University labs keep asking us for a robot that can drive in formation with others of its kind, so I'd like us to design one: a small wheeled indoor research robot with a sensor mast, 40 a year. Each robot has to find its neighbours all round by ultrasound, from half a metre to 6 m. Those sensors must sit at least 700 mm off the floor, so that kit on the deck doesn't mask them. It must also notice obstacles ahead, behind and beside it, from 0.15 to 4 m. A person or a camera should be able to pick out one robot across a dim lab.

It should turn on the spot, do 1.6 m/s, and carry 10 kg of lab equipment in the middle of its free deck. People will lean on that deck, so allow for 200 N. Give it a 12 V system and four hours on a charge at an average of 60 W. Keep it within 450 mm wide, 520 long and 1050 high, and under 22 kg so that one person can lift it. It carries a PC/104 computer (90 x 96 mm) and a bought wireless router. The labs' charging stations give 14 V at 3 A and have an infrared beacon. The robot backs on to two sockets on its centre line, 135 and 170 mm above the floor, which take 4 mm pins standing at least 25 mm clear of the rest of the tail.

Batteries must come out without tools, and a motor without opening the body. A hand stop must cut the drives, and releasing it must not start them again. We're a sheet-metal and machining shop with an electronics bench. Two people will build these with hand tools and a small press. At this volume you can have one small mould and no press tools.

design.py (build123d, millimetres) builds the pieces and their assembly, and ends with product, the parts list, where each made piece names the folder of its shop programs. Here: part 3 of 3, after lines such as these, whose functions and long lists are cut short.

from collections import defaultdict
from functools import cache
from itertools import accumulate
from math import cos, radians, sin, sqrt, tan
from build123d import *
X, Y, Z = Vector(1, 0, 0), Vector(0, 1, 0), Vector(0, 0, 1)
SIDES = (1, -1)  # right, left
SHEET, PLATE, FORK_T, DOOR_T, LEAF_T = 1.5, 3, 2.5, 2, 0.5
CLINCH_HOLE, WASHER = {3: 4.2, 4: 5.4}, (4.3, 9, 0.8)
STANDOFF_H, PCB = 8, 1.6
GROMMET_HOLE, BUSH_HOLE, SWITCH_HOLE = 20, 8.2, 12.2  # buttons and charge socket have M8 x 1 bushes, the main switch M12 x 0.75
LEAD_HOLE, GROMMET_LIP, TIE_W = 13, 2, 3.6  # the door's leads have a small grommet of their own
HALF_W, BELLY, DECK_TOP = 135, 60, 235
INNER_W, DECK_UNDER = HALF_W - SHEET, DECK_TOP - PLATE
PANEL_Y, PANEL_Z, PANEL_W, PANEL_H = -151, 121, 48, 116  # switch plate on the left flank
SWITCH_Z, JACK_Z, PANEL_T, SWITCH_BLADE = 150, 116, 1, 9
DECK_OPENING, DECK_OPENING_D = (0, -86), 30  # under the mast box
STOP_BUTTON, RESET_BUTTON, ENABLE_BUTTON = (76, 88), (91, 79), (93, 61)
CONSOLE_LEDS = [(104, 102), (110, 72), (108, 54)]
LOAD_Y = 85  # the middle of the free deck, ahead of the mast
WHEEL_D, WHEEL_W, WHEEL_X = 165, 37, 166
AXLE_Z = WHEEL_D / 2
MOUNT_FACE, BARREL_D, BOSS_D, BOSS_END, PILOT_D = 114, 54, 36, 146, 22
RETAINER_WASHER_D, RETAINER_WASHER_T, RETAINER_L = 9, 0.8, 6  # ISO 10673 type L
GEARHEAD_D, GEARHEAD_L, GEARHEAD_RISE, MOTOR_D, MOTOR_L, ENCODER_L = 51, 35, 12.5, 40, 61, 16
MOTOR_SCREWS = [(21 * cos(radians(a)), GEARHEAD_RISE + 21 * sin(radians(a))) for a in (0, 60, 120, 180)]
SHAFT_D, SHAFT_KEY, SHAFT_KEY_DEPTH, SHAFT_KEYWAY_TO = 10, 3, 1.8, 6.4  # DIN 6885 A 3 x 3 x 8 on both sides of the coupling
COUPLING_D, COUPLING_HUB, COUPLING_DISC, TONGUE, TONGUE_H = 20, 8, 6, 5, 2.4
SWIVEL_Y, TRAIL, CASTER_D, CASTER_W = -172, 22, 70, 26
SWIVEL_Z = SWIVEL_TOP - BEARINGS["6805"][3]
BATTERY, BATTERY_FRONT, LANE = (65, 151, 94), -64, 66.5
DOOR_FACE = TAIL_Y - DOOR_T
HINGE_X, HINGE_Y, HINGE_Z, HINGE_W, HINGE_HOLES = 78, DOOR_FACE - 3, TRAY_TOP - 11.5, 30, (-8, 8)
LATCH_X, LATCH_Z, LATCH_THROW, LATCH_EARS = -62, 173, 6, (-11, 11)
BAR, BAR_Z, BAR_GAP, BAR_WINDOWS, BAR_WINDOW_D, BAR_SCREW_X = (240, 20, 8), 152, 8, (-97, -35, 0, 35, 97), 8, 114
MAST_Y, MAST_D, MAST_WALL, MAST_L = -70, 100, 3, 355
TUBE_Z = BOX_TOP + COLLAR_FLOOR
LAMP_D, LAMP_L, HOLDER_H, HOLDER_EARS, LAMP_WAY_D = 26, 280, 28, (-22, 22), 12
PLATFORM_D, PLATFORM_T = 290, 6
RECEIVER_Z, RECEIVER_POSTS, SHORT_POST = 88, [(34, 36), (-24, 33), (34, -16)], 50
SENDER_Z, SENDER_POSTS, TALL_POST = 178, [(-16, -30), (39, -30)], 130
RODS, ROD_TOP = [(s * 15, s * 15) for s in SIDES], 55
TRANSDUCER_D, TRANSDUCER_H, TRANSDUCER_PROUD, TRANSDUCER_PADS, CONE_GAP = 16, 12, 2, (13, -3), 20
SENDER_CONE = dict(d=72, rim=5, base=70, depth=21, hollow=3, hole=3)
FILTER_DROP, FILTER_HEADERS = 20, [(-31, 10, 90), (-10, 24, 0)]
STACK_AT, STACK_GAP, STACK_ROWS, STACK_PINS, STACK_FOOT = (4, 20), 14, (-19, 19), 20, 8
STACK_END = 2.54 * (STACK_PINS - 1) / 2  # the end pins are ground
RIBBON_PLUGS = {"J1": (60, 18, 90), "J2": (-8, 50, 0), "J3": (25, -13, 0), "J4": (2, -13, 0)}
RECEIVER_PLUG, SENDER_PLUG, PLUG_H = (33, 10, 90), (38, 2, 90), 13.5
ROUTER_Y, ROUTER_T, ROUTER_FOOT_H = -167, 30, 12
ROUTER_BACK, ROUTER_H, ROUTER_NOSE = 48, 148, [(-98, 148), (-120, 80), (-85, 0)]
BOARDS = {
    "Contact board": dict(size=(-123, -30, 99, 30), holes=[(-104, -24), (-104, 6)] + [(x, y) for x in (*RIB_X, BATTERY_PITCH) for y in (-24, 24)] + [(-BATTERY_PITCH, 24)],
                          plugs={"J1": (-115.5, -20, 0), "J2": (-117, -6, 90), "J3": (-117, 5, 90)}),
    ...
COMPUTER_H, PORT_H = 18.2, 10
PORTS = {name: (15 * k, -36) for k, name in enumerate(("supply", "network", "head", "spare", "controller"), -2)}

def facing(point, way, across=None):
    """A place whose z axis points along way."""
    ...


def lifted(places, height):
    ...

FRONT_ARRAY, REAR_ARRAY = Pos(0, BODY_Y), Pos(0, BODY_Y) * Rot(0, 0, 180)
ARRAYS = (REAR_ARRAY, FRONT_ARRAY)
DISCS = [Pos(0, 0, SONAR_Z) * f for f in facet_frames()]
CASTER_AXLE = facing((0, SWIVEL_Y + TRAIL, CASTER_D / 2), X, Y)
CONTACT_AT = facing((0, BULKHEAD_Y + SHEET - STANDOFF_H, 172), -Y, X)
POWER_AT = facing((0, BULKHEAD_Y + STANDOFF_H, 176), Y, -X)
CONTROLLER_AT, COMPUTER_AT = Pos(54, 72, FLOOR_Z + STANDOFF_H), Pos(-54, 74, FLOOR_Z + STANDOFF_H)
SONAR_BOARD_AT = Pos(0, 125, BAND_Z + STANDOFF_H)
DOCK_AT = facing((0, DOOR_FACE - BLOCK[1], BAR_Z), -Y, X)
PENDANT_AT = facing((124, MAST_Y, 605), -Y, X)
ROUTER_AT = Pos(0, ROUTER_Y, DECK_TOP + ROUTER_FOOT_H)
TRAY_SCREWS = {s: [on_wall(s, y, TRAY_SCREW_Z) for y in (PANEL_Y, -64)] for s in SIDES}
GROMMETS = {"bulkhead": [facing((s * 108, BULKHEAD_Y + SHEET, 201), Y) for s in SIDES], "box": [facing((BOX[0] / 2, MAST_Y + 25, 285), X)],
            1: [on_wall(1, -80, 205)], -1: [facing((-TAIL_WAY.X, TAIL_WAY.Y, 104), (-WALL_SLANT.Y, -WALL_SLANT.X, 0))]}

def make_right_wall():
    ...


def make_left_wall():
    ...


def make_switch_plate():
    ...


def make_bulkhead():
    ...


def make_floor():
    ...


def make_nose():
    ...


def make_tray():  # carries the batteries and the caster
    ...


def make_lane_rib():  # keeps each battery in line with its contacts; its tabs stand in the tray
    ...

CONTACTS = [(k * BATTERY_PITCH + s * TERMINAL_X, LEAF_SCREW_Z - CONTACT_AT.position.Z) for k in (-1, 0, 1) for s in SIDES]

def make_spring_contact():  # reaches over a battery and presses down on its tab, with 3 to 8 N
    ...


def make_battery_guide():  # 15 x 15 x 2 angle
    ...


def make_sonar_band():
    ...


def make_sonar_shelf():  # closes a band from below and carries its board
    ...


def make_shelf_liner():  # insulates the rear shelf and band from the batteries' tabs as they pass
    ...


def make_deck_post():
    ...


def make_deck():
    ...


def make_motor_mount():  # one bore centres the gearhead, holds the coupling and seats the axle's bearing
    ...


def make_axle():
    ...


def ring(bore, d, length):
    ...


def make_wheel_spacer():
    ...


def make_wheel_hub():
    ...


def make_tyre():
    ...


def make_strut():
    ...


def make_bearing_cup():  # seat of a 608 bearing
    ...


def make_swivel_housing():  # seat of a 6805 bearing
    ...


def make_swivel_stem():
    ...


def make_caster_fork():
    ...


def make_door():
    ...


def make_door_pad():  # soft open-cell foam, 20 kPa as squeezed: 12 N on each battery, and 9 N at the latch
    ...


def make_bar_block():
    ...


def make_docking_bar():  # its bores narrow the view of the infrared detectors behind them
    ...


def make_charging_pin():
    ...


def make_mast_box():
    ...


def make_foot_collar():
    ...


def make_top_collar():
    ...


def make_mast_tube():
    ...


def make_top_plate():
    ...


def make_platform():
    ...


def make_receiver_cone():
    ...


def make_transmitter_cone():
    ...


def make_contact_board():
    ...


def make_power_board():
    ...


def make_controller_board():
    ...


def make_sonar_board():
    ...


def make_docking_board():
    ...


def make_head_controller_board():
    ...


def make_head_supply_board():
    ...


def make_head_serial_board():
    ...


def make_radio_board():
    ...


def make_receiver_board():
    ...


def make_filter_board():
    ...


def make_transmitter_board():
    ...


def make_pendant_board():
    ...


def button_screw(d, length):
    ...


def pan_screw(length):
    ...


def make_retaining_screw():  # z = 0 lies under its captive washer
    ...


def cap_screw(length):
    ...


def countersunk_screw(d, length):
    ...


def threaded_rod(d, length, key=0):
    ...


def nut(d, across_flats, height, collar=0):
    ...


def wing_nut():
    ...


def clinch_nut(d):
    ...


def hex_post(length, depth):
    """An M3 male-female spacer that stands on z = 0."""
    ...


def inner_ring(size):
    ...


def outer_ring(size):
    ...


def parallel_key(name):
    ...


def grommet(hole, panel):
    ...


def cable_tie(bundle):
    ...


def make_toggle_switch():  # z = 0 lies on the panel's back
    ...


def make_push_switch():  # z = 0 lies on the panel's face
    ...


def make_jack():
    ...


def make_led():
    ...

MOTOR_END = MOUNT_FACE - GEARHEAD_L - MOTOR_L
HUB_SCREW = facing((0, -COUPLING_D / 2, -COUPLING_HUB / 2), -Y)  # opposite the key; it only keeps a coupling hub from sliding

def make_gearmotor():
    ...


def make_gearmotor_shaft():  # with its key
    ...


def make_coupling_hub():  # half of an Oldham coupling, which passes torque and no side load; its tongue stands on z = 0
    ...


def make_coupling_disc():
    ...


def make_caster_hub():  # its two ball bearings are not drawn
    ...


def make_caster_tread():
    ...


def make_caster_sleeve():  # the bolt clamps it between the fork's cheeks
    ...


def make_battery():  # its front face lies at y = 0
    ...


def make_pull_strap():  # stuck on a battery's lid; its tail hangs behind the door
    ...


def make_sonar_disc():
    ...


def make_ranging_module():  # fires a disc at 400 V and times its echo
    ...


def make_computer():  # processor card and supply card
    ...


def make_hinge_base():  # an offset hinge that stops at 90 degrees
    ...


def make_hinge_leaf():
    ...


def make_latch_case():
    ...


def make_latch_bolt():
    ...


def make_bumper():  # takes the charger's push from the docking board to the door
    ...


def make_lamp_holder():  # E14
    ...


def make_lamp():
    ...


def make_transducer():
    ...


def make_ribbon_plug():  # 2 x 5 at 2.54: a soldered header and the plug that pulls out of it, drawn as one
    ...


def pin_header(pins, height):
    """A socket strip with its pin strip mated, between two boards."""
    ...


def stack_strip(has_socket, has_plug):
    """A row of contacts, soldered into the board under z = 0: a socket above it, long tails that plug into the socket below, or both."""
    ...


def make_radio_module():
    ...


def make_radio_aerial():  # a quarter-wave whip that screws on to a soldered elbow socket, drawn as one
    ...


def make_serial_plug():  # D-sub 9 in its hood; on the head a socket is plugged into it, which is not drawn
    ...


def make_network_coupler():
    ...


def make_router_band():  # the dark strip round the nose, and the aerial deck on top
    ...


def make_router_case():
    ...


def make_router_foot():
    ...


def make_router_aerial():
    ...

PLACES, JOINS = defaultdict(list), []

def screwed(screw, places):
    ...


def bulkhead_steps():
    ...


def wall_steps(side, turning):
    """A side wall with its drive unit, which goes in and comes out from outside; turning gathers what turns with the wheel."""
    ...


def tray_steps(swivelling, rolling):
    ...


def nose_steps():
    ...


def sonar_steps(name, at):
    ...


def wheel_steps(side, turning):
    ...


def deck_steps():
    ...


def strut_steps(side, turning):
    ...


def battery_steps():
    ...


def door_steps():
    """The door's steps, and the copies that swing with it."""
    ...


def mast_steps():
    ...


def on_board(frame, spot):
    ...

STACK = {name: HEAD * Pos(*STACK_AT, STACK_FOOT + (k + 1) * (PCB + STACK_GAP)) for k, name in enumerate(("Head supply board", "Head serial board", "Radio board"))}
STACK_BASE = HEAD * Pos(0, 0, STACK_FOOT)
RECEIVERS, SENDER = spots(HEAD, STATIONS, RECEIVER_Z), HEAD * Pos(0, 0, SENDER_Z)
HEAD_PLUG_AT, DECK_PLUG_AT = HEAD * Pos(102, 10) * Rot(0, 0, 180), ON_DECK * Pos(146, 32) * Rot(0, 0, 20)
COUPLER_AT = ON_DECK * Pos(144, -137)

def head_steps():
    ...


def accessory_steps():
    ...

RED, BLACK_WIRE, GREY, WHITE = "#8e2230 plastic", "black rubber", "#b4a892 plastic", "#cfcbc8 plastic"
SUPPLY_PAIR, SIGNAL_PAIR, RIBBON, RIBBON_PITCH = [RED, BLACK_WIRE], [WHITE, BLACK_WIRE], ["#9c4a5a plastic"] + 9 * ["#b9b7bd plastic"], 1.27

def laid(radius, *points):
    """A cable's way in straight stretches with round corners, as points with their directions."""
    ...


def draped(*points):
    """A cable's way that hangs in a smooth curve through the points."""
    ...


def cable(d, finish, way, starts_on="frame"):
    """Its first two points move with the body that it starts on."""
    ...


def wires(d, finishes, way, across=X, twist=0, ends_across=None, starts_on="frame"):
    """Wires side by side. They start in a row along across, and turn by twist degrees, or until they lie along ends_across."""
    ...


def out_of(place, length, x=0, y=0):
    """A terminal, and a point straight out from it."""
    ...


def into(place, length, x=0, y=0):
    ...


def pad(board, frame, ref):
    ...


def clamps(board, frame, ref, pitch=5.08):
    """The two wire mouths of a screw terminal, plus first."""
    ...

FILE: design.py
def base_cables():
    # Cables run to their sockets without their plugs, and each ribbon in the body is drawn as its middle wire
    contact, power, controller = ({ref: pad(name, at, ref) for ref in BOARDS[name]["plugs"]}
                                  for name, at in (("Contact board", CONTACT_AT), ("Power board", POWER_AT), ("Controller board", CONTROLLER_AT)))
    right, left = (Pos(g.position) * Rot(-90, 0, 0) * Pos(0, 0, -34) for g in GROMMETS["bulkhead"])  # behind each grommet, looking forward
    port = {name: COMPUTER_AT * Pos(*p, COMPUTER_H + PORT_H) for name, p in PORTS.items()}
    switch, jack = (Vector(x - INNER_W, PANEL_Y, z) for x, z in ((22, SWITCH_Z), (10.5, JACK_Z)))
    source, inlet = clamps("Contact board", CONTACT_AT, "J1", 6.35), clamps("Power board", POWER_AT, "J1", 6.35)
    cables = (cable(3, RED, laid(12, *out_of(source[0], 19), (-117, -100, 118), switch + (0, 24, -SWITCH_BLADE), switch - Z * SWITCH_BLADE))
              + cable(3, RED, laid(12, switch + Z * SWITCH_BLADE, switch + (0, 50, SWITCH_BLADE), *out_of(left, 47, 4, 3), inlet[0].position))
              + cable(3, BLACK_WIRE, laid(12, *out_of(source[1], 15), (-110, -88, 122), *out_of(left * Pos(0, 0, -6), 53, 4, -3), inlet[1].position))
              + wires(1.8, SUPPLY_PAIR, laid(9, jack, jack + X * 14, jack + (14, 40, 0), *into(contact["J2"], 35)), Z)
              + wires(1.8, SUPPLY_PAIR, laid(9, *out_of(power["J5"], 40), *into(port["supply"], 50)), Z)
              + cable(1, GREY, laid(8, *out_of(power["J4"], 50), *into(controller["J1"], 66)))
              + cable(3, GREY, laid(12, *out_of(controller["J6"], 52), *into(port["controller"], 26))))
    for side, ref in ((1, "J3"), (-1, "J2")):
        brushes = facing((side * (MOTOR_END + 6), -MOTOR_D / 2, AXLE_Z + GEARHEAD_RISE), -Y, -X)
        # Spare loops let a motor come out through its wall before it is unplugged; one lead lies within the other
        for mouth, finish, x, lap in zip(clamps("Power board", POWER_AT, ref), SUPPLY_PAIR, (2.5, -2.5), (0, 5)[::side]):
            tab, far = into(brushes, 14, x), side * (80 - lap)
            loop = [(far, tab[0].Y, 122 - lap), (far, tab[0].Y, 69 + lap), (tab[0].X, tab[0].Y, 69 + lap)]
            cables += cable(2.4, finish, laid(10, *out_of(mouth, 12 + lap), *loop, *tab))
        encoder = Pos(side * (MOTOR_END - 6.5), 0, AXLE_Z + GEARHEAD_RISE + 24)
        spare = [] if side > 0 else [(-70, 0, 133), (-70, 24, 133)]  # the controller lies on the right, so only the left lead needs a loop
        cables += cable(3, BLACK_WIRE, laid(12, *out_of(encoder, 14), *spare, *into(controller[ref], 60)))

    # Sonar: a ribbon to each board, and a pair from there to each disc
    rear, front = (pad("Sonar board", at * SONAR_BOARD_AT, "J9") for at in ARRAYS)
    cables += (cable(1, GREY, laid(8, *out_of(controller["J4"], 90), *into(right, 65, 0, 6), (80, -100, 220), *into(rear, 28)))
               + cable(1, GREY, laid(8, *out_of(controller["J5"], 100), (50, 2, 171), (33, 2, 214), *into(front, 20))))
    for at in ARRAYS:
        for k, disc in enumerate(DISCS):
            cables += wires(1, SIGNAL_PAIR, laid(5, *out_of(pad("Sonar board", at * SONAR_BOARD_AT, f"J{k + 1}"), 14), *into(at * disc * Pos(0, 0, -9), -14)))

    # Console
    cables += wires(1.4, SUPPLY_PAIR, laid(7, *out_of(power["J9"], 36), (STOP_BUTTON[0], 0, 217), (*STOP_BUTTON, 217)), Z)
    cables += wires(1.4, SUPPLY_PAIR, laid(7, *out_of(power["J10"], 30), (84, 6, 208), (*ENABLE_BUTTON, 208), (*ENABLE_BUTTON, 217)), Z)
    for k, (spot, z) in enumerate([(RESET_BUTTON, 217)] + [(p, 227.5) for p in CONSOLE_LEDS]):
        x = 88 + 3 * k
        cables += wires(1, SIGNAL_PAIR, laid(5, *out_of(controller["J7"], 104, 2.5 * k - 3.75), (x, 4, 175), (x, 4, 202), (*spot, 202), (*spot, z)))

    # Docking bar: its leads hang in a loop that lets the door fall open, and go in at the tail of the left wall
    tail, outward = GROMMETS[-1][0].position, Plane(GROMMETS[-1][0]).z_dir

    def from_door(ref, reach, rise, *inside):
        start, mouth = pad("Docking board", DOCK_AT, ref).position, tail + Z * rise
        loop = draped(start, start - Y * 8, start + (-2, -reach, -10), (-112, -245, 100), (-116, -236, 80), (-124, -225, 75), (-133, -215, 86), mouth + outward * 15 - Z * 4, mouth + outward * 4, mouth)
        return loop[:-2] + laid(10, mouth + outward * 4, mouth - outward * 17, (-108, -170, 120 + rise), *inside)

    cables += (wires(1.8, SUPPLY_PAIR, from_door("J1", 19, 2, (-108, -110, 126), (-112, -95, 177), *into(contact["J3"], 22)), starts_on="door")
               + cable(2.4, RED, from_door("J2", 21, -2, (-108, -95, 124), *out_of(left, 80, -1, 5), (-80, 0, 160), *into(controller["J8"], 90)), starts_on="door"))

    # What goes up to the mast and the deck
    box = GROMMETS["box"][0].position

    def up_and_out(x, y, z):
        """Through the deck at x from the middle of its opening, then out of the mast box at y, z from the middle of its grommet."""
        return [(x, DECK_OPENING[1], 204), (x, DECK_OPENING[1], box.Z + z - 12), box + (-26, y, z), box + (8, y, z)]

    risers = {"router": laid(14, *out_of(power["J7"], 30), *into(right, 72, -4, 0), *up_and_out(10, -4, 0)),
              "head": laid(9, *out_of(power["J8"], 36), *into(right, 78, 0, -5), *up_and_out(5, 0, -5)),
              "serial": laid(15, *out_of(port["head"], 60), (-75, 0, 162), *into(left, 74, -3, -3), *up_and_out(-10, 0, 4)),
              "spare": laid(15, *out_of(port["spare"], 66), (-64, 2, 168), *into(left, 80, -4, 2), *up_and_out(-5, 4, 0)),
              "network": laid(16, *out_of(port["network"], 58), (60, 30, 156), *into(right, 70, 3, 1), GROMMETS[1][0].position + X * 5)}
    lamp = laid(8, *out_of(power["J6"], 24), *into(right, 66, -3, -4), (0, -78, 214), (0, -78, 265), (0, MAST_Y, 298), (0, MAST_Y, TUBE_Z))
    return cables + wires(1.6, SUPPLY_PAIR, lamp), risers


def round_mast(*turns):
    """Points of a cable that is wound on the mast, from (degrees, height) or (degrees, height, slack)."""
    return [Vector(0, MAST_Y, z) + X.rotate(Axis.Z, a) * (MAST_D / 2 + 3.5 + sum(slack)) for a, z, *slack in turns]


def mast_cables(risers):
    def on_from(name, *points):
        (end, heading), way = risers[name][-1], risers[name]
        return way + draped(end, *points)[1:]

    def router_port(z):
        return facing((ROUTER_BACK - 8, ROUTER_Y, ROUTER_AT.position.Z + z), X)

    def tail_of(plug, length):
        return into(plug * facing((-22, 0, 7.5), -X), length)

    coupler = COUPLER_AT.position
    coils = [(a, 510 + (a - 540) / 70, 2.5 * (a % 360 == 0)) for a in range(540, 1081, 45)]
    serial = round_mast((45, 338, 8), (90, 346, 5), (135, 353, 2), (180, 362), (225, 376), (270, 392), (315, 422), (360, 441), (405, 464), (450, 484), (495, 501), *coils,
                        (1125, 531), (1170, 546), (1215, 560), (1260, 573), (1305, 591), (1350, 612))
    supply = round_mast((90, 352, 9), (135, 405, 4), (180, 461, 2), (215, 488, 2), (250, 501, 4), (295, 527, 6))
    return (cable(4, GREY, on_from("serial", (95, -39, 302), (76, -30, 324), *serial, (60, -106, 638), (118, -68, 670), (146, -60, 688), (153, -60, 706), (139, -60, 717), *tail_of(HEAD_PLUG_AT, 5)))
            + cable(4, GREY, on_from("spare", (96, -32, 272), (94, -4, 246), *tail_of(DECK_PLUG_AT, 18)))
            + wires(1.8, SUPPLY_PAIR, on_from("head", (90, -46, 268), (108, -52, 240), (138, -48, 238), (150, -20, 238), (126, 2, 240), (84, 14, 250), (40, 12, 300), *supply,
                                               (73, -97, 605), (122, -62, 667), (146, -46, 692), (152, -44, 716), (126, -45, 743), (84, -48, 733), (66, -50, 738), (54, -50, 748),
                                               *into(pad("Head supply board", STACK["Head supply board"], "J1"), 7)), twist=720)
            + cable(3.5, BLACK_WIRE, on_from("router", (90, -44, 298), (80, -26, 332), (54, -10, 362), (44, -28, 384), (60, -50, 364), (76, -70, 326), (84, -110, 272),
                                             (92, -146, 258), (80, -166, 272), *into(router_port(30), 20)))
            + cable(4.5, BLACK_WIRE, on_from("network", (158, -90, 205), (170, -135, 214), (176, -172, 228), (160, -188, 243), *into(facing(coupler + (0, -13, 7.5), -Y), 16)))
            + cable(5, WHITE, draped(*out_of(router_port(98), 22), (82, -162, 350), (108, -156, 356), (138, -144, 336), (147, -134, 292), *into(Pos(coupler + (0, 6, 15)), 14))))


def head_cables():
    def ribbon(start, out, points, end):
        """From the side of a plug on the controller board to the outer side of a plug on a station."""
        first, last = (on_board(STACK_BASE, RIBBON_PLUGS[start]) * Pos(0, 0, PLUG_H - 1.5)).position, (end * Pos(0, 0, PLUG_H - 1.5)).position
        return wires(RIBBON_PITCH, RIBBON, draped(first + out * 3, first + out * 10, *points, last + X * 11, last + X * 3), out.cross(Z), ends_across=Y)

    right, far, near = (on_board(at, RECEIVER_PLUG) for at in RECEIVERS)
    cables = (ribbon("J1", X, [(94, -54, 734), (120, -60, 745), (143, -60, 774), (151, -60, 798)], right)
              + ribbon("J2", Y, [(-2, 6, 730), (6, 22, 748), (6, 27, 774), (3, 27, 798)], far)
              + ribbon("J3", -Y, [(29, -112, 722), (46, -122, 718), (64, -128, 717), (64, -146, 718), (42, -150, 723), (16, -147, 744), (4, -147, 776), (3, -147, 798)], near)
              + ribbon("J4", -Y, [(7, -105, 742), (22, -97, 762), (38, -86, 786), (41, -84, 826), (50, -72, 866), (57, -68, 888)], on_board(SENDER, SENDER_PLUG)))
    for at in (*RECEIVERS, SENDER):
        for s, finish in zip(SIDES, SUPPLY_PAIR):
            pin, foot = at * Pos(5 * s, 0, PCB + TRANSDUCER_PROUD - TRANSDUCER_H - 3), at * Pos(TRANSDUCER_PADS[0], TRANSDUCER_PADS[1] - 1.27 * s)
            cables += cable(0.8, finish, laid(3, *out_of(pin, -4), *into(foot, -15.4)))
    serial, radio = pad("Head serial board", STACK["Head serial board"], "J1").position, STACK["Radio board"] * Pos(0, 0, PCB)
    pendant = pad("Pendant board", PENDANT_AT, "J1").position
    return (cables + cable(2.4, GREY, laid(8, serial + Z * 2, serial + (24, 0, 2), (70, -62, 742), *into(HEAD_PLUG_AT * facing((22, 0, 7.5), X), 10, -2)))
            + cable(1.6, "#c8c23c plastic", draped(*out_of(radio, 8, -STACK_END, STACK_ROWS[0]), (-28, -84, 780), (-28, -101, 748), (-21, -111, 719), (9, -122, 711), (46, -110, 715),
                                                   (52, -84, 742), (48, -74, 772), (38, -70, 783), *into(radio, 10, STACK_END, STACK_ROWS[0])))
            + cable(2.4, "#b9762a plastic", draped(pendant, pendant + (0, -11, 3), pendant + (0, -15, 21), (128, -78, 654), (143, -77, 682), (149, -77, 706), (132, -78, 711),
                                                   (94, -81, 711), (78, -81, 724), (64, -80, 737), *into(pad("Head controller board", STACK_BASE, "J5"), 10)), "pendant"))


def all_cables():
    inside, risers = base_cables()
    return inside + mast_cables(risers) + head_cables()


if __name__ == "__main__":
    turning, swivelling, rolling = {1: [], -1: []}, [], []
    order = bulkhead_steps() + wall_steps(1, turning[1]) + tray_steps(swivelling, rolling) + wall_steps(-1, turning[-1])
    order += screwed("Screw M4x8", lifted(TRAY_SCREWS[-1][:1], PANEL_T) + TRAY_SCREWS[-1][1:]) + nose_steps()
    order += sonar_steps("rear", REAR_ARRAY) + sonar_steps("front", FRONT_ARRAY) + wheel_steps(1, turning[1]) + wheel_steps(-1, turning[-1])
    order += deck_steps() + strut_steps(1, turning[1]) + strut_steps(-1, turning[-1]) + battery_steps()
    door_order, swinging = door_steps()
    order += door_order + mast_steps() + head_steps() + accessory_steps()

    def copies(name, piece):
        return [place * piece for place in PLACES[name]]

    assembly = Compound(children=[
        *copies("Right wall", make_right_wall()),  # Right wall
        *copies("Left wall", make_left_wall()),  # Left wall
        *copies("Switch plate", make_switch_plate()),  # Switch plate
        *copies("Bulkhead", make_bulkhead()),  # Bulkhead
        *copies("Floor", make_floor()),  # Floor
        *copies("Nose", make_nose()),  # Nose
        *copies("Tray", make_tray()),  # Tray
        *copies("Battery guide", make_battery_guide()),  # Battery guide
        *copies("Lane rib", make_lane_rib()),  # Lane rib
        *copies("Spring contact", make_spring_contact()),  # Spring contact
        *copies("Shelf liner", make_shelf_liner()),  # Shelf liner
        *copies("Sonar band", make_sonar_band()),  # Sonar band
        *copies("Sonar shelf", make_sonar_shelf()),  # Sonar shelf
        *copies("Deck post", make_deck_post()),  # Deck post
        *copies("Deck", make_deck()),  # Deck
        *copies("Motor mount", make_motor_mount()),  # Motor mount
        *copies("Axle", make_axle()),  # Axle
        *copies("Wheel spacer", make_wheel_spacer()),  # Wheel spacer
        *copies("Wheel hub", make_wheel_hub()),  # Wheel hub
        *copies("Tyre", make_tyre()),  # Tyre
        *copies("Strut", make_strut()),  # Strut
        *copies("Bearing cup", make_bearing_cup()),  # Bearing cup
        *copies("Swivel housing", make_swivel_housing()),  # Swivel housing
        *copies("Swivel stem", make_swivel_stem()),  # Swivel stem
        *copies("Caster fork", make_caster_fork()),  # Caster fork
        *copies("Door", make_door()),  # Door
        *copies("Door pad", make_door_pad()),  # Door pad

        *copies("Bar block", make_bar_block()),  # Bar block
        *copies("Docking bar", make_docking_bar()),  # Docking bar
        *copies("Charging pin", make_charging_pin()),  # Charging pin
        *copies("Mast box", make_mast_box()),  # Mast box
        *copies("Foot collar", make_foot_collar()),  # Foot collar
        *copies("Mast tube", make_mast_tube()),  # Mast tube
        *copies("Top collar", make_top_collar()),  # Top collar
        *copies("Top plate", make_top_plate()),  # Top plate
        *copies("Platform", make_platform()),  # Platform
        *copies("Receiver cone", make_receiver_cone()),  # Receiver cone
        *copies("Transmitter cone", make_transmitter_cone()),  # Transmitter cone
        *copies("Contact board", make_contact_board()),  # Contact board
        *copies("Power board", make_power_board()),  # Power board
        *copies("Controller board", make_controller_board()),  # Controller board
        *copies("Sonar board", make_sonar_board()),  # Sonar board
        *copies("Docking board", make_docking_board()),  # Docking board
        *copies("Head controller board", make_head_controller_board()),  # Head controller board
        *copies("Head supply board", make_head_supply_board()),  # Head supply board
        *copies("Head serial board", make_head_serial_board()),  # Head serial board
        *copies("Radio board", make_radio_board()),  # Radio board
        *copies("Receiver board", make_receiver_board()),  # Receiver board
        *copies("Filter board", make_filter_board()),  # Filter board
        *copies("Transmitter board", make_transmitter_board()),  # Transmitter board
        *copies("Pendant board", make_pendant_board()),  # Pendant board
        *copies("Gearmotor", make_gearmotor()),  # Gearmotor
        *copies("Gearmotor shaft", make_gearmotor_shaft()),  # Gearmotor shaft
        *copies("Coupling hub", make_coupling_hub()),  # Coupling hub
        *copies("Coupling disc", make_coupling_disc()),  # Coupling disc
        *copies("Coupling key", parallel_key("Coupling key")),  # Coupling key
        *copies("Key", parallel_key("Key")),  # Key
        *copies("Caster hub", make_caster_hub()),  # Caster hub
        *copies("Caster tread", make_caster_tread()),  # Caster tread
        *copies("Caster sleeve", make_caster_sleeve()),  # Caster sleeve
        *copies("Battery", make_battery()),  # Battery
        *copies("Pull strap", make_pull_strap()),  # Pull strap
        *copies("Sonar disc", make_sonar_disc()),  # Sonar disc
        *copies("Computer", make_computer()),  # Computer
        *copies("Hinge base", make_hinge_base()),  # Hinge base
        *copies("Hinge leaf", make_hinge_leaf()),  # Hinge leaf
        *copies("Latch case", make_latch_case()),  # Latch case
        *copies("Latch bolt", make_latch_bolt()),  # Latch bolt
        *copies("Lamp holder", make_lamp_holder()),  # Lamp holder
        *copies("Lamp", make_lamp()),  # Lamp
        *copies("Transducer", make_transducer()),  # Transducer
        *copies("Ribbon plug", make_ribbon_plug()),  # Ribbon plug
        *copies("Radio module", make_radio_module()),  # Radio module
        *copies("Radio aerial", make_radio_aerial()),  # Radio aerial
        *copies("Serial plug", make_serial_plug()),  # Serial plug
        *copies("Network coupler", make_network_coupler()),  # Network coupler
        *copies("Router case", make_router_case()),  # Router case
        *copies("Router band", make_router_band()),  # Router band
        *copies("Router foot", make_router_foot()),  # Router foot
        *copies("Router aerial", make_router_aerial()),  # Router aerial
        *copies("Grommet", grommet(GROMMET_HOLE, SHEET)),  # Grommet
        *copies("Lead grommet", grommet(LEAD_HOLE, SHEET)),  # Lead grommet
        *copies("Box grommet", grommet(GROMMET_HOLE, PLATE)),  # Box grommet
        *copies("Deck grommet", grommet(DECK_OPENING_D, PLATE)),  # Deck grommet
        *copies("Mast cable tie", cable_tie(13)),  # Mast cable tie
        *copies("Door cable tie", cable_tie(6.2)),  # Door cable tie
        *copies("Bumper", make_bumper()),  # Bumper
        *copies("Ranging module", make_ranging_module()),  # Ranging module
        *copies("Switch nut", nut(12, 14, 2.4)),  # Switch nut
        *copies("Stack socket", stack_strip(has_socket=True, has_plug=False)),  # Stack socket
        *copies("Stack header", stack_strip(has_socket=True, has_plug=True)),  # Stack header
        *copies("Stack pins", stack_strip(has_socket=False, has_plug=True)),  # Stack pins
        *copies("Filter header", pin_header(5, FILTER_DROP)),  # Filter header
        *copies("Main switch", make_toggle_switch()),  # Main switch
        *copies("Stop button", make_push_switch()),  # Stop button
        *copies("Reset button", make_push_switch()),  # Reset button
        *copies("Enable button", make_push_switch()),  # Enable button
        *copies("Charge socket", make_jack()),  # Charge socket
        *copies("Console lamp", make_led()),  # Console lamp
        *copies("Bearing 6901 inner ring", inner_ring("6901")),  # Bearing 6901 inner ring
        *copies("Bearing 6901 outer ring", outer_ring("6901")),  # Bearing 6901 outer ring
        *copies("Bearing 608 inner ring", inner_ring("608")),  # Bearing 608 inner ring
        *copies("Bearing 608 outer ring", outer_ring("608")),  # Bearing 608 outer ring
        *copies("Bearing 6805 inner ring", inner_ring("6805")),  # Bearing 6805 inner ring
        *copies("Bearing 6805 outer ring", outer_ring("6805")),  # Bearing 6805 outer ring
        *copies("Screw M3x5", button_screw(3, 5)),  # Screw M3x5
        *copies("Screw M3x6", button_screw(3, 6)),  # Screw M3x6
        *copies("Screw M3x8", button_screw(3, 8)),  # Screw M3x8
        *copies("Screw M3x10", button_screw(3, 10)),  # Screw M3x10
        *copies("Screw M3x22", button_screw(3, 22)),  # Screw M3x22
        *copies("Screw M3x25", button_screw(3, 25)),  # Screw M3x25
        *copies("Screw M4x6", button_screw(4, 6)),  # Screw M4x6
        *copies("Screw M4x8", button_screw(4, 8)),  # Screw M4x8
        *copies("Screw M4x10", button_screw(4, 10)),  # Screw M4x10
        *copies("Screw M4x20", button_screw(4, 20)),  # Screw M4x20
        *copies("Screw M6x45", button_screw(6, 45)),  # Screw M6x45
        *copies("Pan screw M3x6", pan_screw(6)),  # Pan screw M3x6
        *copies("Pan screw M3x50", pan_screw(50)),  # Pan screw M3x50
        *copies("Pan screw M3x60", pan_screw(60)),  # Pan screw M3x60
        *copies("Retaining screw", make_retaining_screw()),  # Retaining screw
        *copies("Rod M3x55", threaded_rod(3, 55)),  # Rod M3x55
        *copies("Rod M3x60", threaded_rod(3, 60)),  # Rod M3x60
        *copies("Cap screw M4x30", cap_screw(30)),  # Cap screw M4x30
        *copies("Countersunk screw M3x8", countersunk_screw(3, 8)),  # Countersunk screw M3x8
        *copies("Countersunk screw M4x12", countersunk_screw(4, 12)),  # Countersunk screw M4x12
        *copies("Set screw M4x5", threaded_rod(4, 5, 2)),  # Set screw M4x5
        *copies("Nut M3", nut(3, 5.5, 2.4)),  # Nut M3
        *copies("Nut M4", nut(4, 7, 3.2)),  # Nut M4
        *copies("Nut M8x1", nut(8, 13, 4)),  # Nut M8x1
        *copies("Lock nut M10x1", nut(10, 16, 8.4, 3)),  # Lock nut M10x1
        *copies("Washer M4", ring(*WASHER)),  # Washer M4
        *copies("Lock nut M4", nut(4, 7, 3.2, 1.8)),  # Lock nut M4
        *copies("Lock nut M6", nut(6, 10, 5.2, 1.8)),  # Lock nut M6
        *copies("Wing nut M3", wing_nut()),  # Wing nut M3
        *copies("Clinch nut M3", clinch_nut(3)),  # Clinch nut M3
        *copies("Clinch nut M4", clinch_nut(4)),  # Clinch nut M4
        *copies("Clinch standoff", ring(3, CLINCH_HOLE[3], STANDOFF_H)),  # Clinch standoff
        *copies("Bar spacer", ring(3.2, 6, BAR_GAP)),  # Bar spacer
        *copies("Spacer M3x8", hex_post(STACK_FOOT, 5.5)),  # Spacer M3x8
        *copies("Post M3x50", hex_post(SHORT_POST, 16)),  # Post M3x50
        *copies("Post M3x130", hex_post(TALL_POST, 16)),  # Post M3x130
    ])

    def made(name, material, finish, **more):
        return {name: {"folder": name.lower().replace(" ", "_"), "material": material, "finish": finish, **more}}

    def thread(male, d, pitch, start, end):
        return {"male": male, "d": d, "pitch": pitch, "from": list(start), "to": list(end)}

    def unit(name, finish, material, grams, **more):
        return {"bought": name, "finish": finish, "material": material, "grams": grams, **more}

    def post(length, depth, grams):
        return unit(f"hexagon spacer M3 x {length}, male-female", "aluminium", "aluminium", grams,
                    threads=[thread(True, 3, 0.5, (0, 0, 0), (0, 0, -PLATFORM_T)), thread(False, 3, 0.5, (0, 0, length), (0, 0, length - depth))])

    SHEET_AL, BAR_AL, BLACK, ANODISED = "aluminium 5052-H32", "aluminium 6061-T6", "black paint", "#1b1b1d anodised aluminium"
    BUSH = [thread(True, 8, 1, (0, 0, 0), (0, 0, -9))]
    GEARMOTOR = "brushed DC gear motor 12 V 45 W 19.7:1 with 10 mm keyed shaft and 500-line encoder"
    ROUTER, HINGE, LATCH = "wireless router 12 V 6 W with foot and three aerials", "offset hinge 30 mm with 90 degree stop", "slide latch with detent and thumb piece"
    CASTER_WHEEL = "castor wheel 70 x 26, rubber tread, two ball bearings, sleeve for M6, 40 kg"

    product = {
        "name": "Research mobile robot with ultrasonic positioning mast",
        "yearly": 40,
        "pieces": {
            **made("Right wall", SHEET_AL, BLACK), **made("Left wall", SHEET_AL, BLACK), **made("Bulkhead", SHEET_AL, BLACK), **made("Floor", SHEET_AL, BLACK),
            **made("Nose", SHEET_AL, BLACK), **made("Tray", SHEET_AL, BLACK), **made("Door", SHEET_AL, BLACK), **made("Deck", SHEET_AL, "#25292e paint"),
            **made("Sonar band", SHEET_AL, BLACK), **made("Sonar shelf", SHEET_AL, BLACK), **made("Strut", SHEET_AL, BLACK), **made("Mast box", SHEET_AL, BLACK),
            **made("Switch plate", SHEET_AL, "aluminium"), **made("Battery guide", "aluminium 6063-T6", "aluminium"), **made("Deck post", BAR_AL, "aluminium"),
            **made("Motor mount", BAR_AL, ANODISED), **made("Axle", "stainless steel 303", "stainless steel"), **made("Wheel spacer", "stainless steel 303", "stainless steel"),
            **made("Wheel hub", BAR_AL, ANODISED), **made("Tyre", "rubber NR", "#3b3c3c rubber"), **made("Bearing cup", BAR_AL, ANODISED),
            **made("Swivel housing", BAR_AL, "aluminium"), **made("Swivel stem", "stainless steel 303", "stainless steel"), **made("Caster fork", "mild steel S235", BLACK),
            **made("Lane rib", SHEET_AL, "aluminium"), **made("Spring contact", "phosphor bronze", "nickel", flexible=True), **made("Shelf liner", "PET", "black plastic"),
            **made("Door pad", "foam", "dark grey foam"), **made("Bar block", "acetal (POM)", "#d8d2c0 plastic"), **made("Docking bar", BAR_AL, "aluminium"),
            **made("Charging pin", "brass C260", "brass"),
            **made("Foot collar", BAR_AL, ANODISED), **made("Top collar", BAR_AL, ANODISED), **made("Mast tube", "acrylic", "#f5895a plastic"),
            **made("Top plate", "acetal (POM)", "black plastic"), **made("Platform", "acrylic", "clear"),
            **made("Receiver cone", BAR_AL, "white paint"),
            **made("Transmitter cone", "acetal (POM)", "white plastic", threads=[thread(False, 3, 0.5, (*p, SENDER_CONE["depth"] + SENDER_CONE["rim"]), (*p, SENDER_CONE["depth"] - 3)) for p in RODS]),
            **made("Contact board", "FR4", "green plastic"), **made("Power board", "FR4", "green plastic"), **made("Controller board", "FR4", "green plastic"),
            **made("Sonar board", "FR4", "green plastic"), **made("Docking board", "FR4", "#7a6236 plastic"), **made("Pendant board", "FR4", "#9a7428 plastic"),
            **made("Head controller board", "FR4", "#a9a590 plastic"), **made("Head supply board", "FR4", "black plastic"), **made("Head serial board", "FR4", "black plastic"),
            **made("Radio board", "FR4", "#b0452e plastic"), **made("Receiver board", "FR4", "#b9b5a2 plastic"), **made("Filter board", "FR4", "#b9b5a2 plastic"),
            **made("Transmitter board", "FR4", "#b9b5a2 plastic"),
            **{name: {"bought": "ISO7380 " + name.split()[-1], "finish": "blackened steel"} for name in PLACES if name.startswith("Screw")},
            "Pan screw M3x6": {"bought": "ISO7045 M3x6"},
            **{f"Pan screw M3x{n}": unit(f"long pan head screw DIN 7985 M3 x {n}", "zinc steel", "steel", n / 17, threads=[thread(True, 3, 0.5, (0, 0, 0), (0, 0, -n))]) for n in (50, 60)},
            **{name: {"bought": "ROD " + name.split()[-1]} for name in PLACES if name.startswith("Rod")},
            **{name: {"bought": "BEARING " + name.split()[1]} for name in PLACES if name.endswith(" ring")},
            **{name: {"bought": "ISO10642 " + name.split()[-1], "finish": "blackened steel"} for name in PLACES if name.startswith("Countersunk")},
            "Cap screw M4x30": {"bought": "ISO4762 M4x30"},
            "Retaining screw": unit("pan head screw M3 x 6 with captive 9 mm washer, ISO 10644", "zinc steel", "steel", 1,
                                    threads=[thread(True, 3, 0.5, (0, 0, 0), (0, 0, RETAINER_WASHER_T - RETAINER_L))]),
            "Set screw M4x5": {"bought": "ISO4026 M4x5"}, "Nut M3": {"bought": "ISO4032 M3"}, "Nut M4": {"bought": "ISO4032 M4"},
            "Nut M8x1": {"bought": "ISO4035 M8x1"}, "Lock nut M10x1": {"bought": "ISO10511 M10x1"}, "Lock nut M6": {"bought": "ISO7040 M6"}, "Wing nut M3": {"bought": "DIN315 M3"},
            "Washer M4": {"bought": "ISO7089 M4"}, "Lock nut M4": {"bought": "ISO10511 M4"},
            "Clinch nut M3": {"bought": "CLINCH M3"}, "Clinch nut M4": {"bought": "CLINCH M4"},
            "Clinch standoff": {"bought": "STANDOFF M3x8"},
            "Main switch": unit("toggle switch 12 V 35 A", "black plastic", "PA6", 22, threads=[thread(True, 12, 0.75, (0, 0, 0), (0, 0, 9))]),
            "Stop button": unit("latching push switch 12 V 1 A, normally closed", "#b02a34 plastic", "PA6", 4, threads=BUSH),
            "Reset button": unit("momentary push switch 12 V 1 A", "black plastic", "PA6", 4, threads=BUSH),
            "Enable button": unit("momentary push switch 12 V 1 A, white", "white plastic", "PA6", 4, threads=BUSH),
            "Charge socket": {"bought": "JACK 5.5x2.1"}, "Console lamp": {"bought": "LED 3", "finish": "white plastic"},
            "Key": unit("parallel key DIN 6885 A 4x4x12", "steel", "steel", 1.4), "Coupling key": unit("parallel key DIN 6885 A 3x3x8", "steel", "steel", 0.5),
            "Coupling hub": unit("Oldham coupling hub 20, bore 10 with keyway, 7 N m", "stainless steel", "stainless steel", 15,
                                 threads=[thread(False, 4, 0.7, HUB_SCREW.position, (HUB_SCREW * Pos(0, 0, (SHAFT_D - COUPLING_D) / 2)).position)]),
            "Coupling disc": unit("Oldham coupling disc 20, aluminium bronze, 7 N m", "brass", "bronze", 11),
            "Caster hub": unit(CASTER_WHEEL, "black plastic", "PA6", 70), "Caster tread": unit(CASTER_WHEEL, "#5c5e5e rubber", "rubber", 47),
            "Caster sleeve": unit(CASTER_WHEEL, "zinc steel", "steel", 15),
            **{name: unit(f"rubber grommet for a {d} mm hole in {t} mm sheet", "black rubber", "rubber", grams)
               for name, d, t, grams in (("Grommet", GROMMET_HOLE, SHEET, 1), ("Lead grommet", LEAD_HOLE, SHEET, 0.6),
                                         ("Box grommet", GROMMET_HOLE, PLATE, 1.5), ("Deck grommet", DECK_OPENING_D, PLATE, 2.5))},
            **{name: unit("cable tie 3.6 x 100", "black plastic", "PA6", 0.4) for name in ("Mast cable tie", "Door cable tie")},
            "Bumper": unit("self-adhesive rubber bumper 12 x 8", "black rubber", "rubber", 1),
            "Ranging module": unit("sonar ranging module 6500 series 5 V", "green plastic", "FR4", 18),
            "Switch nut": unit("panel nut M12 x 0.75", "nickel", "brass", 1, threads=[thread(False, 12, 0.75, (0, 0, 0), (0, 0, 2.4))]),
            "Bar spacer": unit("plain spacer 3.2 x 6 x 8", "aluminium", "aluminium", 0.4),
            "Spacer M3x8": post(STACK_FOOT, 5.5, 0.7), "Post M3x50": post(SHORT_POST, 16, 4), "Post M3x130": post(TALL_POST, 16, 11),
            "Gearmotor": unit(GEARMOTOR, "zinc steel", "steel", 560, threads=[thread(False, 4, 0.7, (*p, MOUNT_FACE), (*p, MOUNT_FACE - 8)) for p in MOTOR_SCREWS]),
            "Gearmotor shaft": unit(GEARMOTOR, "steel", "steel", 16),
            "Battery": unit("sealed lead-acid battery 12 V 9 Ah", "#2c2c2e plastic", "ABS", 2500),
            "Pull strap": unit("self-adhesive pull strap 25 x 110, woven", "#c9b23a plastic", "PET", 1.5, flexible=True),
            "Sonar disc": unit("electrostatic sonar transducer 50 kHz, 43 mm", "#8f6f3c paint", "steel", 8),
            "Computer": unit("PC/104 computer 5 V 10 W", "green plastic", "FR4", 250),
            "Hinge base": unit(HINGE, "blackened steel", "zinc", 12), "Hinge leaf": unit(HINGE, "blackened steel", "zinc", 7),
            "Latch case": unit(LATCH, "chrome", "zinc", 9), "Latch bolt": unit(LATCH, "chrome", "zinc", 4),
            "Lamp holder": unit("lamp holder E14", "white plastic", "PBT", 18, threads=[thread(False, 14, 2.8, (0, 0, HOLDER_H), (0, 0, HOLDER_H - 18))]),
            "Lamp": unit("LED tube lamp E14 12 V 4 W", "white plastic", "PC", 60, threads=[thread(True, 14, 2.8, (0, 0, 0), (0, 0, -17))]),
            "Transducer": unit("piezoelectric transducer 25 kHz, 16 mm", "aluminium", "aluminium", 2),
            "Ribbon plug": unit("IDC header 2x5 with ribbon plug", "black plastic", "PBT", 2),
            "Stack socket": unit("socket strip 1x20", "black plastic", "PBT", 1.5), "Stack header": unit("stack-through socket strip 1x20, 12 mm tails", "black plastic", "PBT", 2),
            "Stack pins": unit("pin strip 1x20, long", "black plastic", "PBT", 1.2), "Filter header": unit("board-to-board header 1x5", "black plastic", "PBT", 1),
            "Radio module": unit("transceiver module 433.92 MHz 5 V", "#b9832c paint", "steel", 10),
            "Radio aerial": unit("whip aerial 433 MHz with elbow socket", "black rubber", "PVC", 10),
            "Serial plug": unit("D-sub 9 plug with hood", "#a39c98 plastic", "PVC", 18), "Network coupler": unit("RJ45 coupler", "#c9b23a plastic", "ABS", 8),
            "Router case": unit(ROUTER, "#a9a9ad paint", "ABS", 360), "Router band": unit(ROUTER, "#26292a plastic", "ABS", 20),
            "Router foot": unit(ROUTER, "#c4c4c8 paint", "ABS", 45), "Router aerial": unit(ROUTER, "black plastic", "ABS", 8),
        },
        "bodies": {"frame": ["Bulkhead-1"], "right wheel": turning[1], "left wheel": turning[-1], "caster": swivelling, "caster wheel": rolling,
                   "door": swinging, "bolt": ["Latch bolt-1"], "pendant": ["Pendant board-1"], **{f"battery {n}": [f"Battery-{n}", f"Pull strap-{n}"] for n in (1, 2, 3)}},
        "joins": JOINS,
        "joints": [
            {"name": "right wheel", "type": "hinge", "on": "frame", "moves": "right wheel", "at": [WHEEL_X, 0, AXLE_Z], "axis": [-1, 0, 0]},
            {"name": "left wheel", "type": "hinge", "on": "frame", "moves": "left wheel", "at": [-WHEEL_X, 0, AXLE_Z], "axis": [-1, 0, 0]},
            {"name": "swivel", "type": "hinge", "on": "frame", "moves": "caster", "at": [0, SWIVEL_Y, SWIVEL_Z], "axis": [0, 0, 1]},
            {"name": "caster wheel", "type": "hinge", "on": "caster", "moves": "caster wheel", "at": list(CASTER_AXLE.position), "axis": [-1, 0, 0]},
            {"name": "door", "type": "hinge", "on": "frame", "moves": "door", "at": [0, HINGE_Y, HINGE_Z], "axis": [1, 0, 0], "range": [0, 90],
             "after": {"latch": -LATCH_THROW}, "holds_by": ["Latch bolt-1", "Sonar shelf-1"]},
            {"name": "latch", "type": "slide", "on": "door", "moves": "bolt", "at": [LATCH_X, DOOR_FACE - 3, LATCH_Z], "axis": [0, 0, 1], "range": [-LATCH_THROW, 0],
             "holds_by": ["Latch case-1", "Latch bolt-1"]},
            # The pendant board hangs on a lead that bends along its length
            {"name": "pendant", "type": "ball", "on": "frame", "moves": "pendant", "at": list(pad("Pendant board", PENDANT_AT, "J1").position), "axis": [0, 0, 1], "slack": True},
            *[{"name": f"battery {n}", "type": "slide", "on": "frame", "moves": f"battery {n}", "at": list(place.position), "axis": [0, -1, 0], "range": [0, BATTERY[1]],
               "after": {"latch": -LATCH_THROW, "door": 90}, "comes_out": True, "holds_by": ["Door pad-1", f"Battery-{n}"]} for n, place in enumerate(PLACES["Battery"], 1)],
        ],
        "stops": [{"joint": "door", "at": 0, "between": ["Door-1", "Tray-1"]}, {"joint": "door", "at": 90, "between": ["Hinge leaf-1", "Hinge base-1"]},
                  *[{"joint": "latch", "at": at, "between": ["Latch bolt-1", "Latch case-1"]} for at in (-LATCH_THROW, 0)],
                  *[{"joint": f"battery {n}", "at": 0, "between": [f"Battery-{n}", "Battery guide-3"]} for n in (1, 2, 3)]],
        "bends": [[f"Spring contact-{n + 1}", f"Battery-{n // 2 + 1}"] for n in range(len(CONTACTS))],
        # The controller keeps braking to 3 N m a wheel (9 A), and to 0.8 m/s2 with a load on the deck, and turns at 180 degrees a second at most.
        "drives": [{"joint": f"{name} wheel", "by": [f"Gearmotor-{n}", f"Gearmotor shaft-{n}"], "rated": 1.5, "peak": 4.5, "speed": 1110}
                   for n, name in ((1, "right"), (2, "left"))],
        "rolls": {"along": [0, 1, 0], "wheels": [["right wheel", "Tyre-1"], ["left wheel", "Tyre-2"], ["caster wheel", "Caster tread-1"]]},
        "tools": [{"on": "Deck-1", "at": [0, LOAD_Y, DECK_TOP], "payload_kg": 10}],
        "carries": [{"on": ["Deck-1"], "newtons": 200}],
        # Rails: 12 V, 25 A, and 31 A for seconds: three batteries, a 30 A blade fuse each -> contact board J1 -> 35 A main switch -> power board J1
        #   (2.5 mm2, 32 A terminals) -> 25 A blade fuse, which opens first. The bridges stay on this rail, under a 15 V suppressor.
        #   Charging, 14 V, 3 A, through diodes: socket -> contact board J2; docking pins -> resettable fuse -> docking board J1 -> contact board J3.
        #   Switched 12 V, 4 A: behind a cut-off on the power board, which opens at 10.5 V and closes at 11.6 V. It feeds all that follows.
        #   5 V, 3 A: LM2596 on the power board -> computer (J5), controller (J4), and from there encoders, sonar and docking boards.
        #   12 V, a 2 A fuse each: lamp (J6), router (J7), head supply board (J8), whose step-down converter gives 7.5 V, 0.4 A, and from that 5 V.
        # Motors, 4.5 A rated and 14 A peak: each has a 30 A bridge with current sense, a 5 A thermal breaker and a 16 A changeover relay;
        #   power board J2 left and J3 right (1.5 mm2). Encoders: controller J2 and J3, a hardware counter each.
        # Stop: 1 A fuse -> stop button (J9, 0.5 mm2) -> enable button (J10) or the holding contact of K3 -> coils of K1 to K3. Dropped, K1 and K2 take the motors
        #   off the bridges and brake them through 3.9 ohm; only the enable button starts them again. The controller reads this, the battery's volts and both currents (J4).
        # Sonar discs: sonar boards J1 to J8 -> reed relays -> ranging module, which reads from 0.12 m; the boards' ribbons go to controller J4 and J5.
        # Reset button and console lamps: controller J7.
        # Infrared detectors: docking board J2 -> controller J8. Transducers: their stations' boards, by ribbon to the head controller's J1 to J4.
        # Data: controller J6 and the head serial board by RS-232, the router by Ethernet, all to the computer.
        "cables": all_cables(),
        "order": order,
        "show": [{"light": True, "seconds": 0.5}, {"move": {"roll": -350}, "seconds": 1.5}, {"move": {"swivel": 180}, "seconds": 0.8},
                 {"move": {"roll": 600}, "seconds": 2.5}],
        # The mass is an estimate: a 9 kg base with one battery, two more batteries, and about 3 kg of mast, head and router.
        "spec": {"grams": 17000, "volts": 12, "watts": 60, "run_hours": 4},
    }
